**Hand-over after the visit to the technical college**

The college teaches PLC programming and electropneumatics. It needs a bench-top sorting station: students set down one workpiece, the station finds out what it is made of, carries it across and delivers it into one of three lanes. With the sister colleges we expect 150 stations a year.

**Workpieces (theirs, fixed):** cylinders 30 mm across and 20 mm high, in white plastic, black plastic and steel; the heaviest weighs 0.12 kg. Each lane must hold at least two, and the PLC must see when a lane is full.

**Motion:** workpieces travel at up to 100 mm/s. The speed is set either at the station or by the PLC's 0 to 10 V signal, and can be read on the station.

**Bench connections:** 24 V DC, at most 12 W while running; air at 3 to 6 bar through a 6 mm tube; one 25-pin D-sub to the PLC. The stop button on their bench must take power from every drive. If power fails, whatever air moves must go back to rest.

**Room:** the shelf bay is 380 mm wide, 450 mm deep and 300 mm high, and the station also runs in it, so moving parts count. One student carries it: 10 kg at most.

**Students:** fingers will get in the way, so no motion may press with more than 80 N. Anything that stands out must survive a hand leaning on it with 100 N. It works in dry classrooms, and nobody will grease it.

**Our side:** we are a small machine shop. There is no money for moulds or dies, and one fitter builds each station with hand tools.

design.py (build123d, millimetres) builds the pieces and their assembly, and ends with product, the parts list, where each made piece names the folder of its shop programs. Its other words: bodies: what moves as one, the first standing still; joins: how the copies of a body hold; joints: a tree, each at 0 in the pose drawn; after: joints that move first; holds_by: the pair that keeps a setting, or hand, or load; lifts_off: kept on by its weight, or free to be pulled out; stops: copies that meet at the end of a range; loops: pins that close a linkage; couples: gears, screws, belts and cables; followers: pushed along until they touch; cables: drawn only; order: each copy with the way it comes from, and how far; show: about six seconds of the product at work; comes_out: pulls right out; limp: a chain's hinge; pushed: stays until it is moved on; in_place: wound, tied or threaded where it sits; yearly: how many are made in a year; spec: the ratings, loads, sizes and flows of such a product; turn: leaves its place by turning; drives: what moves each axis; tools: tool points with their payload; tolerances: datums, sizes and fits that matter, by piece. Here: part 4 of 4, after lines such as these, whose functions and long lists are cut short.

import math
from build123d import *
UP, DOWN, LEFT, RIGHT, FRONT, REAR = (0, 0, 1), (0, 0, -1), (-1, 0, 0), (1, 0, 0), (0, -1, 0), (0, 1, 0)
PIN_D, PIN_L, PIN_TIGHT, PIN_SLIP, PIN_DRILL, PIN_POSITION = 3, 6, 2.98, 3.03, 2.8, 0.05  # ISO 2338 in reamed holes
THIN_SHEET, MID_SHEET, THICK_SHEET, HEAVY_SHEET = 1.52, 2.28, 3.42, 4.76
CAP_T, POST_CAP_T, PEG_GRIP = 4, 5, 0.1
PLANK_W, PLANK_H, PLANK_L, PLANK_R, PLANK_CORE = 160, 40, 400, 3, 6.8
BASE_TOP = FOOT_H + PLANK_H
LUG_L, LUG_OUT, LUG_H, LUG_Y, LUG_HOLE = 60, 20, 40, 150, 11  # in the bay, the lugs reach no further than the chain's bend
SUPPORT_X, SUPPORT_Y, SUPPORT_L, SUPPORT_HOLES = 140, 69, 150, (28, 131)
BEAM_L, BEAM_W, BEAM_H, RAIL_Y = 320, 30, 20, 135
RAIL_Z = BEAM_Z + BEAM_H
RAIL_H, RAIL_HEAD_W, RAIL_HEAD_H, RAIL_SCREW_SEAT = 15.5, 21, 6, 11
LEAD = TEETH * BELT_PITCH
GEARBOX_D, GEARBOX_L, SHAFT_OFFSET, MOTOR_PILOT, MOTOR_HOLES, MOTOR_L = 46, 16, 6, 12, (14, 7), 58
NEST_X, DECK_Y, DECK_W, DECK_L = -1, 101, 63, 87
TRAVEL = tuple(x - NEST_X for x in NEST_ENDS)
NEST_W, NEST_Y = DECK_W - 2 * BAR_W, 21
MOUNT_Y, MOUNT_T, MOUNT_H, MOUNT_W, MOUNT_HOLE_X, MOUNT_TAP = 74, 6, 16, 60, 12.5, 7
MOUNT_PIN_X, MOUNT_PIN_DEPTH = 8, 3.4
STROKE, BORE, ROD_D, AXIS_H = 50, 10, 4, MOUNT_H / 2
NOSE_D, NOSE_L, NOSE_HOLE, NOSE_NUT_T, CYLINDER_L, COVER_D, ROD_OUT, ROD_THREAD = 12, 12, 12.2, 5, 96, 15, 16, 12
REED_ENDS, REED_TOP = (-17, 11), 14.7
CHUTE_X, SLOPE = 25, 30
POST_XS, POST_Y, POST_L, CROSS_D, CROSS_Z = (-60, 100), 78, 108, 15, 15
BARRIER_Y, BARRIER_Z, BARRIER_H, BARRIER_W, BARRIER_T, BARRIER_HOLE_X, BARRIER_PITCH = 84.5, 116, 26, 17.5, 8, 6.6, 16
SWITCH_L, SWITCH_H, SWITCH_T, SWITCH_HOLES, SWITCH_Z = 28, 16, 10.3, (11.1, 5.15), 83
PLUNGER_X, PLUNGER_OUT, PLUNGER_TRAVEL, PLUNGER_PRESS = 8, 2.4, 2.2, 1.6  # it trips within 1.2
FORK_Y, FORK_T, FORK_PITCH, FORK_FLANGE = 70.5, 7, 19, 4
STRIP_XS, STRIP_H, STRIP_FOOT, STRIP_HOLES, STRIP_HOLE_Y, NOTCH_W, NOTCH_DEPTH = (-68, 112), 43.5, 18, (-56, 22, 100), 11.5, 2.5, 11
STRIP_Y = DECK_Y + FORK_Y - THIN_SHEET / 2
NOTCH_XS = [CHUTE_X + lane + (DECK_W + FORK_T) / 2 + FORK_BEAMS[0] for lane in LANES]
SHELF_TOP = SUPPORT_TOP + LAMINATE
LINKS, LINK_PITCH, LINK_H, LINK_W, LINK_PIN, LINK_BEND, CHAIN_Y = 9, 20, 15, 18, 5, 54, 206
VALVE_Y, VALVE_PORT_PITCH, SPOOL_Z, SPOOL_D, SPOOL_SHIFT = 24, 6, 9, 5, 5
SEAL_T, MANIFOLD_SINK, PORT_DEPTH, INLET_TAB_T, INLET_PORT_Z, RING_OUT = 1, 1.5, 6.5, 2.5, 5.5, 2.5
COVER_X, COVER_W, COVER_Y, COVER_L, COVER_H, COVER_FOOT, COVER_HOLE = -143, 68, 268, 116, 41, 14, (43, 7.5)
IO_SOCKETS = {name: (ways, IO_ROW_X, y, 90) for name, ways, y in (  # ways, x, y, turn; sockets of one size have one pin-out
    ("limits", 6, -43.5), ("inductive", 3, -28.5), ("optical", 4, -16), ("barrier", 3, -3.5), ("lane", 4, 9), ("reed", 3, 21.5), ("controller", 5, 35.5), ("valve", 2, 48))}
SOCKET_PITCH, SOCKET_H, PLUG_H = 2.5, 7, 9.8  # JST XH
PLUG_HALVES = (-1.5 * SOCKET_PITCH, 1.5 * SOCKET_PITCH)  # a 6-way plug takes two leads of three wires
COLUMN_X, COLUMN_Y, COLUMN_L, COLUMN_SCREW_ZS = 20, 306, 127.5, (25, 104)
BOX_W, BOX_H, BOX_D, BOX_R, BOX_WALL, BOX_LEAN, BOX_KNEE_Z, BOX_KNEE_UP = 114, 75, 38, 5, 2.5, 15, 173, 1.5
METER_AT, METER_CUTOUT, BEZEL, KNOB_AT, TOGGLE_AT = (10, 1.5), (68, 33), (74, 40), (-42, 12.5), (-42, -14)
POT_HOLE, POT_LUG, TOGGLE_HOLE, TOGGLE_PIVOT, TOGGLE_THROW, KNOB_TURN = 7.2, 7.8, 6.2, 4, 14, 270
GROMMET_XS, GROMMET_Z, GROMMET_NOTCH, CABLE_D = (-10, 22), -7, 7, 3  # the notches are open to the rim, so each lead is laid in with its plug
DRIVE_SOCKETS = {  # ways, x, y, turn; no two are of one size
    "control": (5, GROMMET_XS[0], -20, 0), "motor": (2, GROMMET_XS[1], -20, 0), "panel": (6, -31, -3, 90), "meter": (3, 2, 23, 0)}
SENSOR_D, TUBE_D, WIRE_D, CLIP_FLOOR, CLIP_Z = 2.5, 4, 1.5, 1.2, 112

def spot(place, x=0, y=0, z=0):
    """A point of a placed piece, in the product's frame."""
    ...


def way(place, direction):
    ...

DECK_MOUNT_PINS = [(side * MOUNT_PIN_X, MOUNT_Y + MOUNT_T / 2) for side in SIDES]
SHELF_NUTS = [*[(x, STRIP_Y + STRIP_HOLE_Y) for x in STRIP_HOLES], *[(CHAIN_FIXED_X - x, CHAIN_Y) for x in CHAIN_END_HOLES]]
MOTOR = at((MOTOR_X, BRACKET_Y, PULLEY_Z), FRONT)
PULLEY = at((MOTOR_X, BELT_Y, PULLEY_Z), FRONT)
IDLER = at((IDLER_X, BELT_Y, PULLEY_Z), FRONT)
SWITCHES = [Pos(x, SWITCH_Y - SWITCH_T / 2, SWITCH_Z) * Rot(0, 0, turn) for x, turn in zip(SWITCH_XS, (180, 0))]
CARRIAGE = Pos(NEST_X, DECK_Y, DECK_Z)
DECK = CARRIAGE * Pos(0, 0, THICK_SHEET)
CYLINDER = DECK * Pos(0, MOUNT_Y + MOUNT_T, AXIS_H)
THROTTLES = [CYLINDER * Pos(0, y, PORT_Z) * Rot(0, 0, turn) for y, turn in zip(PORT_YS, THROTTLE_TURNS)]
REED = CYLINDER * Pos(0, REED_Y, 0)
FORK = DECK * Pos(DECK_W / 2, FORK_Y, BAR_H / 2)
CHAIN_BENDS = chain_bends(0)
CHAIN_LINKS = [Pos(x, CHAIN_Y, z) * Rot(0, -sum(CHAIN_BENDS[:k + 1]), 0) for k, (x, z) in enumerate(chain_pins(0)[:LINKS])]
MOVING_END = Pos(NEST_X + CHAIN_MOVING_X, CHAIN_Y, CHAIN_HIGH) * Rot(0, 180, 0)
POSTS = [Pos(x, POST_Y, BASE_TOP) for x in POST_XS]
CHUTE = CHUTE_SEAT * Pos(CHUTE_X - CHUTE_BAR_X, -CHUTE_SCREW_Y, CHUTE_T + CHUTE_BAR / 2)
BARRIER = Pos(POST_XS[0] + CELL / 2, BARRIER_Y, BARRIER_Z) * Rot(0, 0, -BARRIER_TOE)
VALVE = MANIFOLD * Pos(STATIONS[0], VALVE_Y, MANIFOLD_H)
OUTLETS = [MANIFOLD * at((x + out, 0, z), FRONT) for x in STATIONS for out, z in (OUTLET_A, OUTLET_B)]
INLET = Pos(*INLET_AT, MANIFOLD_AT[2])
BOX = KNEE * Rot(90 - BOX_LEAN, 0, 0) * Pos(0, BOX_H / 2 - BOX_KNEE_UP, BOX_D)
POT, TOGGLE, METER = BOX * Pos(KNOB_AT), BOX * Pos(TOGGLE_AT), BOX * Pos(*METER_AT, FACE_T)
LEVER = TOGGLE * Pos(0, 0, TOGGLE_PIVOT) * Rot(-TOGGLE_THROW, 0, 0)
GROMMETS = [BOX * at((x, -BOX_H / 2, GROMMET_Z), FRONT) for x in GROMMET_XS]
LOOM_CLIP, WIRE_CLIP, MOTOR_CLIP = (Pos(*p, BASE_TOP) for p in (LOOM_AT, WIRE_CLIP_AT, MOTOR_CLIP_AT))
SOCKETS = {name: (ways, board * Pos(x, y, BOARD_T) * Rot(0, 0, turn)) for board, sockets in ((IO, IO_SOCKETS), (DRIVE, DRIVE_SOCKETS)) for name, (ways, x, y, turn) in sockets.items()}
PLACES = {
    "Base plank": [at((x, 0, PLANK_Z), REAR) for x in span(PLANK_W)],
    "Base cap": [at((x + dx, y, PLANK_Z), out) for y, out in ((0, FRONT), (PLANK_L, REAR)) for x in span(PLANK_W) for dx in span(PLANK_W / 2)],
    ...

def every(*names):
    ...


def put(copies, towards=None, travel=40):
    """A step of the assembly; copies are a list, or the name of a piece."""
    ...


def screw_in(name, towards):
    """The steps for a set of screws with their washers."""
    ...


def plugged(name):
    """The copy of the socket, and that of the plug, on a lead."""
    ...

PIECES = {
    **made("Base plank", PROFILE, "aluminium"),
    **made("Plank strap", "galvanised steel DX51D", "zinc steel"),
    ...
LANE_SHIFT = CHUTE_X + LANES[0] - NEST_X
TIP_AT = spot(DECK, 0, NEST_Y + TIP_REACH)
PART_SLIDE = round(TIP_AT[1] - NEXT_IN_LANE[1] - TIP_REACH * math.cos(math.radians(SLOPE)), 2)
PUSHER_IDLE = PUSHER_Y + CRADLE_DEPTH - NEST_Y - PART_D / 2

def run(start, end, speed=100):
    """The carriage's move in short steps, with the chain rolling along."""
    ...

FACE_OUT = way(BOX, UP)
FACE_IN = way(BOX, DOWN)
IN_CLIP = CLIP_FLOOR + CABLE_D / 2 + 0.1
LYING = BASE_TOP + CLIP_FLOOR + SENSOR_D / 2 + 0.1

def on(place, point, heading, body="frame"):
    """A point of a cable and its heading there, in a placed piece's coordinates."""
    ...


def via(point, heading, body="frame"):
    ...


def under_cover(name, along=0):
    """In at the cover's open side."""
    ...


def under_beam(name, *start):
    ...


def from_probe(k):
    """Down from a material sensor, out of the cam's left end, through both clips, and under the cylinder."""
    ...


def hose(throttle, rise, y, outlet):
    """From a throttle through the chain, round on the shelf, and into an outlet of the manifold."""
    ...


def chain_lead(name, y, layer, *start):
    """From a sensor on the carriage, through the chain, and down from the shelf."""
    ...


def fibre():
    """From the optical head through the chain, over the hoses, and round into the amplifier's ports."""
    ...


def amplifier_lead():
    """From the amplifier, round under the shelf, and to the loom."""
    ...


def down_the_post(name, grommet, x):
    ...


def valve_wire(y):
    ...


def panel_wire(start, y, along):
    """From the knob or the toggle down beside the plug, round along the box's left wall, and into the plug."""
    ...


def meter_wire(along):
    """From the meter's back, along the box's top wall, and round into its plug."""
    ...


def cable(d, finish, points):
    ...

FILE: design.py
# Rails
#   +24 V, 2 A from the PLC's supply, on the D-sub plug; fuse, series diode and suppressor on the interface board; feeds the sensors (0.1 A).
#   +24 V switched: the same, through the normally closed stop button of the PLC's panel (two pins of the D-sub); feeds motor and valve, so the stop cuts both.
#   +5 V, 10 mA from the regulator on the controller board; feeds its microcontroller and the knob.
#   The microcontroller's firmware is not part of this design
#   Air, 3 to 6 bar, at the inlet; with the coil dead, the valve's spring returns the spool, and the air draws the ejector back.
# Loads and inputs
#   Gear motor, 0.25 A: DRV8251A bridge on the controller board, by the motor cable; the bridge shorts it to brake. It gives 0.53 A (70 N) for half a second;
#   then a comparator turns the limit down to the rated 0.25 A (31 N) for as long as the carriage is blocked.
#   Valve coil, 42 mA: MOSFET with flyback diode on the interface board, by the red and black wires; a transistor gate passes the PLC's command only at a lane.
#   Limit switches: on +24 V, by their cables under the beam, which share one plug. The make contact is the PLC's input; the break contact lets the command for its own direction pass.
#   Light barrier: PNP input with a lamp, by its cable under the beam.
#   Inductive sensor, lane sensor and cylinder switch: inputs with lamps, by their cables through the chain.
#   Optical sensor: by its twin fibre through the chain to the fibre amplifier, 40 mA, whose lead brings two inputs with lamps.
#   The amplifier has no echo from an empty nest, a weak one from black (PRESENT) and a strong one from white (PRESENT and BRIGHT); steel gives PRESENT and METAL.
#   Forward, reverse and speed set-point: from the interface board to the controller, by the control cable. Knob, toggle and meter: leads inside the box.
# Plugs
#   Interface board: 2 ways the valve, 3 a sensor with one signal (the cylinder switch leaves its third way empty), 4 one with two, 5 the controller, 6 both limit switches.
#   Controller board: 2 ways the motor, 3 the meter, 5 the control cable, 6 toggle and knob.
CABLES = [
    cable(TUBE_D, "black rubber", hose(THROTTLES[1], [on(CARRIAGE, (19, 115, 20.5), (0.5, -0.75, -0.45), "carriage")], 2.1, OUTLETS[0])),
    cable(TUBE_D, "black rubber", hose(THROTTLES[0], [on(CARRIAGE, (25.5, 106, 20), (0.4, -0.15, -0.9), "carriage")], -2.1, OUTLETS[1])),
    cable(SENSOR_D, "black rubber", chain_lead("lane", -1.3, 0, on(FORK, (FORK_T / 2, 3, 10), UP, "carriage"), on(CARRIAGE, (25, 82, 28), (-0.7, 0.7, -0.1), "carriage"), on(CARRIAGE, (13, 98, 17), (0.1, 0.6, -0.8), "carriage"))),
    cable(SENSOR_D, "black rubber", chain_lead("reed", 1.3, 0, on(REED, (0, REED_ENDS[0], 11), FRONT, "carriage"), on(CARRIAGE, (10, 110, 17), (0.6, -0.4, -0.7), "carriage"))),
    cable(SENSOR_D, "black rubber", chain_lead("inductive", -1.3, 1, *from_probe(0))),
    cable(SENSOR_D, "black rubber", fibre()),  # its two fibres are drawn as one lead
    cable(SENSOR_D, "black rubber", amplifier_lead()),
    *[cable(SENSOR_D, "black rubber", under_beam(name, *start)) for name, start in (
        *[(name, [on(switch, (-4, 0, -SWITCH_H / 2), DOWN)]) for name, switch in zip(("left limit", "right limit"), SWITCHES)],
        ("barrier", [on(BARRIER, (BARRIER_W / 2, 5, -BARRIER_H / 2), DOWN)]))],
    cable(CABLE_D, "#d4d2cc plastic", [*down_the_post("control", GROMMETS[0], -1.55), via((-3, COLUMN_Y - 13, LYING + 3), (-0.7, 0.7, -0.2)), via((-8, COLUMN_Y + 31, LYING + 0.3), REAR), *under_cover("controller")]),
    cable(CABLE_D, "#d4d2cc plastic", [*down_the_post("motor", GROMMETS[1], 1.55), via((0, 266, 58), (-0.85, -0.5, -0.1)), *[on(MOTOR_CLIP, (x, 0, IN_CLIP), LEFT) for x in (20, -8)],
                                       on(MOTOR, (0, -12, -MOTOR_L - 20), REAR), on(MOTOR, (0, SHAFT_OFFSET, -MOTOR_L), UP)]),
    cable(WIRE_D, "#7a2238 plastic", valve_wire(-1.25)),
    cable(WIRE_D, "black plastic", valve_wire(1.25)),
    *[cable(WIRE_D, colour, points) for x, colour in ((-SOCKET_PITCH, "black plastic"), (0, "yellow plastic"), (SOCKET_PITCH, "red plastic")) for points in (
        panel_wire(on(POT, (9.8, x - 3, -3.5), DOWN), KNOB_AT[1] + x - 3, PLUG_HALVES[1] + x),
        panel_wire(on(TOGGLE, (4, x + 1, -7), RIGHT), TOGGLE_AT[1] + x - 2, PLUG_HALVES[0] + x), meter_wire(x))],
]

product = {
    "name": "Electropneumatic sorting station",
    "yearly": 150,
    "pieces": PIECES,
    "bodies": {
        "frame": every("Base plank"),
        "carriage": every("Guide carriage", "Carriage end", "Deck", "Deck screw", "Switch cam", "Cam screw", "Belt driver", "Belt clamp", "Clamp screw", "Guide bar", "Bar screw", "Chain arm",
                          "Cylinder mount", "Mount screw", "Cylinder", "Nose nut", "Throttle", "Throttle elbow", "Reed switch", "Switch band", "Fork sensor", "Fork screw", "Chain moving end",
                          "Arm screw", "Moving end tie", "Stop pin", "Mount pin", "Driver pin", "Driver screw", "Cross dowel", "Saddle clip", "Saddle screw",
                          "Inductive sensor", "Optical sensor", "Sensor bracket", "Sensor screw"),
        "ejector": every("Piston rod", "Rod nut", "Pusher"),
        "pulley": every("Motor shaft", "Drive pulley", "Pulley set screw"),
        "idler": every("Idler", "Bearing outer ring"),
        "left plunger": ["Switch plunger-1"],
        "right plunger": ["Switch plunger-2"],
        "spool": ["Spool-1"],
        "knob": every("Potentiometer shaft", "Knob", "Knob set screw"),
        "toggle": ["Toggle lever-1"],
        "workpiece": ["White workpiece-2"],
        **{f"link {k + 1}": [link] for k, link in enumerate(every("Chain link"))},
    },
    "joins": [
        *[[cap, f"Base plank-{k % 4 // 2 + 1}", "press"] for k, cap in enumerate(every("Base cap"))],
        *[[cap, host, "press"] for cap, host in zip(every("Support cap", "Post cap"), every("Support", "Support", "Front post"))],
        *[[ring, "Idler-1", "press"] for ring in every("Bearing outer ring")],
        *[[insert, "Controller box-1", "press"] for insert in every("Box insert M4", "Box insert M3")],  # knurled, and set with heat
        *[[pin, "Deck-1", "press"] for pin in every("Stop pin", "Mount pin")],
        ["Driver pin-1", "Belt driver-1", "press"],
        *[[part, "Chute-1", "rests"] for part in ("White workpiece-1", "Steel workpiece-1", "Black workpiece-1")],
        *[[plugged(name)[0], "Interface board-1" if name in IO_SOCKETS else "Controller board-1", "solder"] for name in SOCKETS],
        *[[*plugged(name), "press"] for name in SOCKETS],  # held by the housing's friction lock
        ["PLC connector-1", "Interface board-1", "solder"],
        ["Panel meter-1", "Faceplate-1", "snap"],
        ["Meter window-1", "Panel meter-1", "glue"],  # it comes fitted in the meter
        ["Release ring-1", "Air inlet-1", "press"],  # it comes captive in the fitting, free to be pushed in
        # The tie mounts lock in their slots by a quarter turn
        *[[clip, host, "press"] for clip, host in zip(every("Post clip", "Base clip", "Loom clip"), ("Controller post-1", *["Base plank-1"] * 3))],
        *[[nut, "Chain shelf-1" if k < len(SHELF_NUTS) else "Valve plate-1", "press"] for k, nut in enumerate(every("Broaching nut"))],
        ["Fixed end tie-1", "Chain fixed end-1", "tie"],
        ["Moving end tie-1", "Chain moving end-1", "tie"],
        ["Switch band-1", "Cylinder-1", "clamp"],  # drawn tight by its own screw, which is left out
        *[["Supply hose-1", fitting, "press"] for fitting in every("Air inlet", "Banjo")],  # gripped by the fittings' collets
    ],

    "joints": [
        # The traverse runs between its limit switches; the hard stops lie 13 beyond the left one and 4 beyond the right one.
        {"name": "traverse", "type": "slide", "on": "frame", "moves": "carriage", "at": (NEST_X, RAIL_Y, RAIL_Z + RAIL_H), "axis": RIGHT, "range": TRAVEL},
        # The interface board lets the valve switch only where the fork stands in one of the three notches.
        {"name": "eject", "type": "slide", "on": "carriage", "moves": "ejector", "at": spot(CYLINDER), "axis": FRONT, "range": (0, STROKE), "after": {"traverse": LANE_SHIFT}},
        {"name": "pulley", "type": "hinge", "on": "frame", "moves": "pulley", "at": spot(PULLEY), "axis": REAR},
        {"name": "idler", "type": "hinge", "on": "frame", "moves": "idler", "at": spot(IDLER), "axis": REAR},
        *[{"name": name, "type": "slide", "on": "frame", "moves": name, "at": spot(place), "axis": DOWN, "range": (0, PLUNGER_TRAVEL)}
          for name, place in zip(("left plunger", "right plunger"), PLACES["Switch plunger"])],
        # The solenoid shifts the spool, and the valve's own spring holds it at 0
        {"name": "valve", "type": "slide", "on": "frame", "moves": "spool", "at": spot(VALVE, z=SPOOL_Z), "axis": FRONT, "range": (0, SPOOL_SHIFT), "holds_by": "load"},
        {"name": "knob", "type": "hinge", "on": "frame", "moves": "knob", "at": spot(POT), "axis": FACE_IN, "range": (0, KNOB_TURN), "holds_by": ["Potentiometer-1", "Potentiometer shaft-1"]},
        {"name": "toggle", "type": "hinge", "on": "frame", "moves": "toggle", "at": spot(TOGGLE, z=TOGGLE_PIVOT), "axis": RIGHT, "range": (0, 2 * TOGGLE_THROW), "holds_by": ["Toggle switch-1", "Toggle lever-1"]},
        # The workpiece has no joint: it lies on the deck against the stop pins, tips over the edge and slides down its lane
        {"name": "workpiece", "type": "turn-slide", "on": "carriage", "moves": "workpiece", "at": TIP_AT, "axis": FRONT, "about": RIGHT, "lifts_off": True, "comes_out": True, "holds_by": ["White workpiece-2", "Deck-1"],
         "range": {"slide": (0, PART_SLIDE), "turn": (0, SLOPE)}, "after": {"traverse": LANE_SHIFT, "workpiece.slide": PART_SLIDE}},
        *[{"name": f"link {k + 1}", "type": "hinge", "on": f"link {k}" if k else "frame", "moves": f"link {k + 1}", "at": spot(place), "axis": FRONT,
           "range": (round(-3 - bend, 2) if k else 0, round(LINK_BEND - bend, 2)), "limp": True} for k, (place, bend) in enumerate(zip(CHAIN_LINKS, CHAIN_BENDS))],
    ],
    "stops": [{"joint": "workpiece.turn", "at": SLOPE, "between": ["White workpiece-2", "Chute-1"]}],
    "loops": [{"between": [f"link {LINKS}", "carriage"], "at": spot(MOVING_END), "axis": REAR}],
    "couples": [
        # It is the pulley that drives the traverse, 60 mm a turn, through the belt and its clamp
        {"follows": "pulley", "drive": "traverse", "ratio": 360 / LEAD, "between": ["Drive pulley-1", "Belt clamp-1"], "belt": "Toothed belt-1"},
        {"follows": "idler", "drive": "pulley", "between": ["Idler-1", "Drive pulley-1"], "belt": "Toothed belt-1"},
    ],
    "followers": [
        *[{"joint": name, "between": [plunger, "Switch cam-1"], "toward": -1} for name, plunger in zip(("left plunger", "right plunger"), every("Switch plunger"))],
        {"joint": "workpiece.slide", "between": ["White workpiece-2", "Pusher-1"], "pushed": True},
    ],
    "drives": [
        {"joint": "traverse", "by": ["Gearmotor-1", "Motor shaft-1"], "rated": 31, "peak": 70, "speed": 100},
        {"joint": "eject", "by": ["Cylinder-1", "Piston rod-1"], "rated": 40, "peak": 47, "speed": 150},
    ],
    "tools": [{"on": "Deck-1", "at": spot(DECK, 0, NEST_Y), "payload_kg": 0.12}],
    "tolerances": {  # the ejector's two dowel pins go in at once
        "Deck": {"general": "ISO 2768-mK", "datums": [(0, NEST_Y, THICK_SHEET), (*DECK_MOUNT_PINS[0], THICK_SHEET / 2), (0, 0, THICK_SHEET / 2)],
                 "features": [{"at": (*p, THICK_SHEET / 2), "position": PIN_POSITION} for p in DECK_MOUNT_PINS]},
        "Cylinder mount": {"general": "ISO 2768-mK", "datums": [(0, 0, MOUNT_T / 2), (MOUNT_HOLE_X, AXIS_H, 0), (0, AXIS_H, MOUNT_T / 2)],
                           "features": [{"at": (x, MOUNT_PIN_DEPTH / 2, MOUNT_T / 2), "position": PIN_POSITION} for x, _ in DECK_MOUNT_PINS]},
    },
    "cables": CABLES,
    "order": [
        put(["Base plank-1"]), put(["Base plank-2"], RIGHT),
        put("Base nut M5", FRONT, PLANK_L),
        put(every("Base nut M4", "Base nut M3", "Base clip", "Loom clip"), REAR, PLANK_L / 2),
        put("Post anchor", FRONT, 100),
        put("Plank strap", DOWN), put("Strap screw", DOWN), put("Foot", DOWN), put("Foot screw", DOWN),
        *[put([f"{name}-{k + 1}"], out) for name in ("Base lug", "Lug screw") for k, out in enumerate((LEFT, RIGHT))],
        put("Support", UP), put("Support screw", UP), put("Support nut", REAR, SUPPORT_L),
        put(every("Support cap")[:2], FRONT), put(every("Support cap")[2:], REAR),
        {"group": "shelf", "steps": [put("Chain shelf"), put(every("Broaching nut")[:len(SHELF_NUTS)], DOWN)]},
        put("Shelf post", UP), put(["@shelf"], UP), put("Shelf screw", UP), put("Shelf post screw", UP), put("Index strip", UP), *screw_in("Strip screw", UP),
        put("Chain fixed end", UP), put("Chain screw", UP),
        {"group": "motor", "steps": [
            put("Motor bracket"), put(every("Gearmotor", "Motor housing", "Motor shaft"), REAR), put("Motor screw", FRONT), put("Drive pulley", FRONT), put("Pulley set screw", UP)]},
        put(["@motor"], UP), put("Idler bracket", UP), *screw_in("Bracket screw", UP),
        {"group": "idler", "steps": [
            put("Idler"), put(["Bearing inner ring-1", "Bearing outer ring-1"], REAR), put(["Bearing inner ring-2", "Bearing outer ring-2"], FRONT),
            put("Idler axle", REAR), put("Axle clip", RIGHT)]},
        put(["@idler"], FRONT), *screw_in("Axle screw", REAR),
        {"group": "driver", "steps": [put("Belt driver"), put("Driver pin", UP)]},
        {"put": ["Toothed belt-1"], "in_place": "wound"},  # endless: slipped over the flanges while the idler is slack
        # Clamp and driver are screwed together round the belt while it lies open on all sides, and hang on it from then on.
        {"put": ["Belt clamp-1"], "path": [(0, 0, -4), (0, -40, 0)]}, put(["@driver"], UP), put("Driver screw", UP),
        put("Beam", UP), put("Beam nut", RIGHT, BEAM_L),
        put("Switch plate", FRONT), *screw_in("Switch plate screw", FRONT),
        put(["Limit switch-1", "Switch plunger-1"], FRONT), put(["Limit switch-2", "Switch plunger-2"], FRONT), put("Switch screw", FRONT),
        {"group": "ejector", "steps": [
            put("Cylinder mount"), put(every("Cylinder", "Piston rod"), REAR), put("Nose nut", FRONT), put("Rod nut", FRONT), put("Pusher", FRONT),
            put("Reed switch", UP), {"put": ["Switch band-1"], "in_place": "wound"},  # bent round the barrel once
            put(["Throttle-1", "Throttle elbow-1"], UP), put(["Throttle-2", "Throttle elbow-2"], UP)]},
        {"group": "arm", "steps": [put("Chain arm"), put("Chain moving end", UP), put("Arm screw", UP)]},
        {"group": "sensors", "steps": [put("Switch cam"), put(every("Inductive sensor", "Optical sensor"), REAR), put("Sensor bracket", REAR), put("Sensor screw", REAR)]},
        {"group": "left bar", "steps": [put(["Guide bar-1"]), put(every("Cross dowel")[:2], DOWN), put("Saddle clip", LEFT), put("Saddle screw", LEFT)]},
        {"group": "right bar", "steps": [put(["Guide bar-2"]), put(every("Cross dowel")[2:], DOWN), put("Fork sensor", RIGHT), put("Fork screw", RIGHT)]},
        {"group": "deck", "steps": [
            put("Deck"), put(every("Stop pin", "Mount pin"), UP), put(["@sensors"], DOWN), put("Cam screw", UP), put(["@left bar"], UP), put(["@right bar"], UP), put("Bar screw", UP)]},
        {"group": "slide", "steps": [
            put(every("Guide rail", "Guide carriage", "Carriage end")), put(["@deck"], UP), put("Deck screw", UP), put(["@ejector"], UP), put(["@arm"], DOWN), put("Mount screw", DOWN)]},
        put(["@slide"], UP, 60), put("Rail screw", UP, 60), put("Clamp screw", UP, 50),
        *[{"put": [link], "in_place": "opened"} for link in every("Chain link")],  # the cheeks spring over the pins; it is bought as one length
        *[{"group": f"post {k}", "steps": [put([f"Front post-{k}"]), put([f"Cross bush-{k}"], FRONT)]} for k in (1, 2)],
        put(["@post 1"], UP), put(["@post 2"], UP), put("Anchor screw", FRONT),
        put("Chute bar", UP, 80), put(every("Chute bar screw")[:2], LEFT), put(every("Chute bar screw")[2:], RIGHT),
        put("Post nut", UP, 60), put("Post cap", UP),
        put("Barrier bracket", RIGHT, 10), put("Barrier bracket screw", RIGHT, 10), put(every("Light barrier", "Barrier face", "Barrier lens"), UP), put("Barrier screw", way(BARRIER, FRONT)),
        put("Reflector", LEFT, 10), put("Reflector screw", LEFT, 10),
        put("Chute", way(CHUTE, UP)), put("Chute screw", way(CHUTE, UP)),
        {"group": "plate", "steps": [put("Valve plate"), put(every("Broaching nut")[len(SHELF_NUTS):], DOWN)]},
        put(["@plate"], UP), put("Valve plate screw", UP),
        {"group": "valves", "steps": [
            put(every("Manifold", "Valve", "Solenoid", "Spool", "Blanking plate", "Outlet ring")), put("Silencer", LEFT), put("Port plug", RIGHT), put("Sealing ring", RIGHT), put("Banjo", RIGHT)]},
        put(["@valves"], UP), put("Manifold screw", UP, 50), put(every("Air inlet", "Release ring"), UP), put("Inlet screw", UP), put("Supply hose", UP),
        put("Fibre amplifier", UP), *screw_in("Amplifier screw", UP),
        {"group": "interface", "steps": [put("Interface board"), put("PLC connector", UP), put([plugged(name)[0] for name in IO_SOCKETS], UP)]},
        put("Board spacer", UP), put(["@interface"], UP), put("Board screw", UP), put([plugged(name)[1] for name in IO_SOCKETS], UP),
        put("Board cover", UP, 50), put("Cover screw", UP),
        {"group": "column", "steps": [
            put("Controller post"), put("Controller post nut", UP, COLUMN_L), put("Post clip", UP, COLUMN_L),
            put("Post bracket", REAR), *screw_in("Post bracket screw", REAR)]},
        put(["@column"], UP), put("Post bracket foot screw", UP),
        {"group": "drive board", "steps": [put("Controller board"), put([plugged(name)[0] for name in DRIVE_SOCKETS], FACE_OUT)]},
        {"group": "panel", "steps": [
            put("Faceplate"), put(every("Panel meter", "Meter window"), FACE_OUT),
            put(every("Potentiometer", "Potentiometer shaft"), FACE_IN), put("Potentiometer nut", FACE_OUT), put("Knob", FACE_OUT), put("Knob set screw", way(BOX, REAR)),
            {"put": every("Toggle switch", "Toggle lever"), "path": [way(BOX, (0, 0, -7.1)), way(BOX, (0, -1, 0)), way(LEVER, (0, 0, -20))]},
            {"put": every("Toggle nut"), "path": [way(BOX, (0, 0, 5.1)), way(BOX, (0, 1, 0)), way(LEVER, (0, 0, 20))]}]},
        {"group": "controller", "steps": [
            put("Controller box"), put(every("Box insert M4")[:4], FACE_OUT), put(every("Box insert M4")[4:], FACE_IN), put("Box insert M3", FACE_OUT),
            put(["@drive board"], FACE_OUT), put("Controller board screw", FACE_OUT), put("Grommet", FACE_OUT), put([plugged(name)[1] for name in DRIVE_SOCKETS], FACE_OUT),
            put(["@panel"], FACE_OUT), put("Faceplate screw", FACE_OUT), put("Box bracket", FACE_IN), put("Box screw", FACE_IN)]},
        put(["@controller"], UP, 50), put("Box bracket screw", REAR),
        # Each hose and lead has gone in with its plug or fitting, and all are tied now; the tie mounts are turned in from above, not slid in
        *[{"put": [tie], "in_place": "tied"} for tie in every("Fixed end tie", "Moving end tie")],
        *[put([cap], FRONT if k < 4 else REAR) for k, cap in enumerate(every("Base cap"))],
        put(["White workpiece-1", "Steel workpiece-1", "Black workpiece-1"], way(CHUTE, UP)), put(["White workpiece-2"], UP),
    ],
    "show": [
        # To the right limit switch for its reference, to the loading place at the left one, to the lane for white pieces; then the ejector's stroke.
        *run(0, TRAVEL[1]), *run(TRAVEL[1], TRAVEL[0]), *run(TRAVEL[0], LANE_SHIFT),
        {"move": {"valve": SPOOL_SHIFT}, "seconds": 0.2},
        {"move": {"eject": PUSHER_IDLE}, "seconds": 0.25, "steady": True},
        {"move": {"eject": STROKE, "workpiece.slide": STROKE - PUSHER_IDLE}, "seconds": 0.65, "steady": True},
        {"move": {"workpiece.slide": PART_SLIDE, "workpiece.turn": SLOPE}, "seconds": 0.4, "steady": True},
        {"move": {"valve": 0}, "seconds": 0.2},
        {"move": {"eject": 0}, "seconds": 0.6},
    ],
    "spec": {
        "size": [2 * (PLANK_W + LUG_OUT), PLANK_L + 2 * CAP_T, 254],
        "grams": 8600,
        "volts": 24,
        "watts": 12,
        "loads": [  # a hand on what stands out, and the air
            *[{"on": copy, "newtons": 100, "way": push, "at": point} for copy, push, point in (
                ("Controller box-1", REAR, spot(BOX, 0, BOX_H / 2 - 5)), ("Chute-1", DOWN, spot(CHUTE, 0, 2)), ("Cylinder-1", DOWN, spot(CYLINDER, 0, CYLINDER_L)),
                ("Front post-2", REAR, spot(POSTS[1], z=POST_L)), ("Board cover-1", DOWN, (COVER_X + COVER_W / 2, COVER_Y + COVER_L / 2, BASE_TOP + COVER_H)),
                ("Deck-1", DOWN, spot(DECK, 0, 3)), ("Index strip-1", REAR, (NOTCH_XS[1] - NOTCH_W, STRIP_Y, SHELF_TOP + STRIP_H)))],
            {"in": "Cylinder-1", "bar": 6}],
        "flows": [{"of": "air", "bar": 6, "in": spot(INLET, 0, 14, INLET_PORT_Z), "out": spot(outlet, z=1), "open": {"valve": shift}, "shut": {"valve": SPOOL_SHIFT - shift}, "bore": 1.5}
                  for outlet, shift in zip(OUTLETS, (SPOOL_SHIFT, 0))],
    },
}
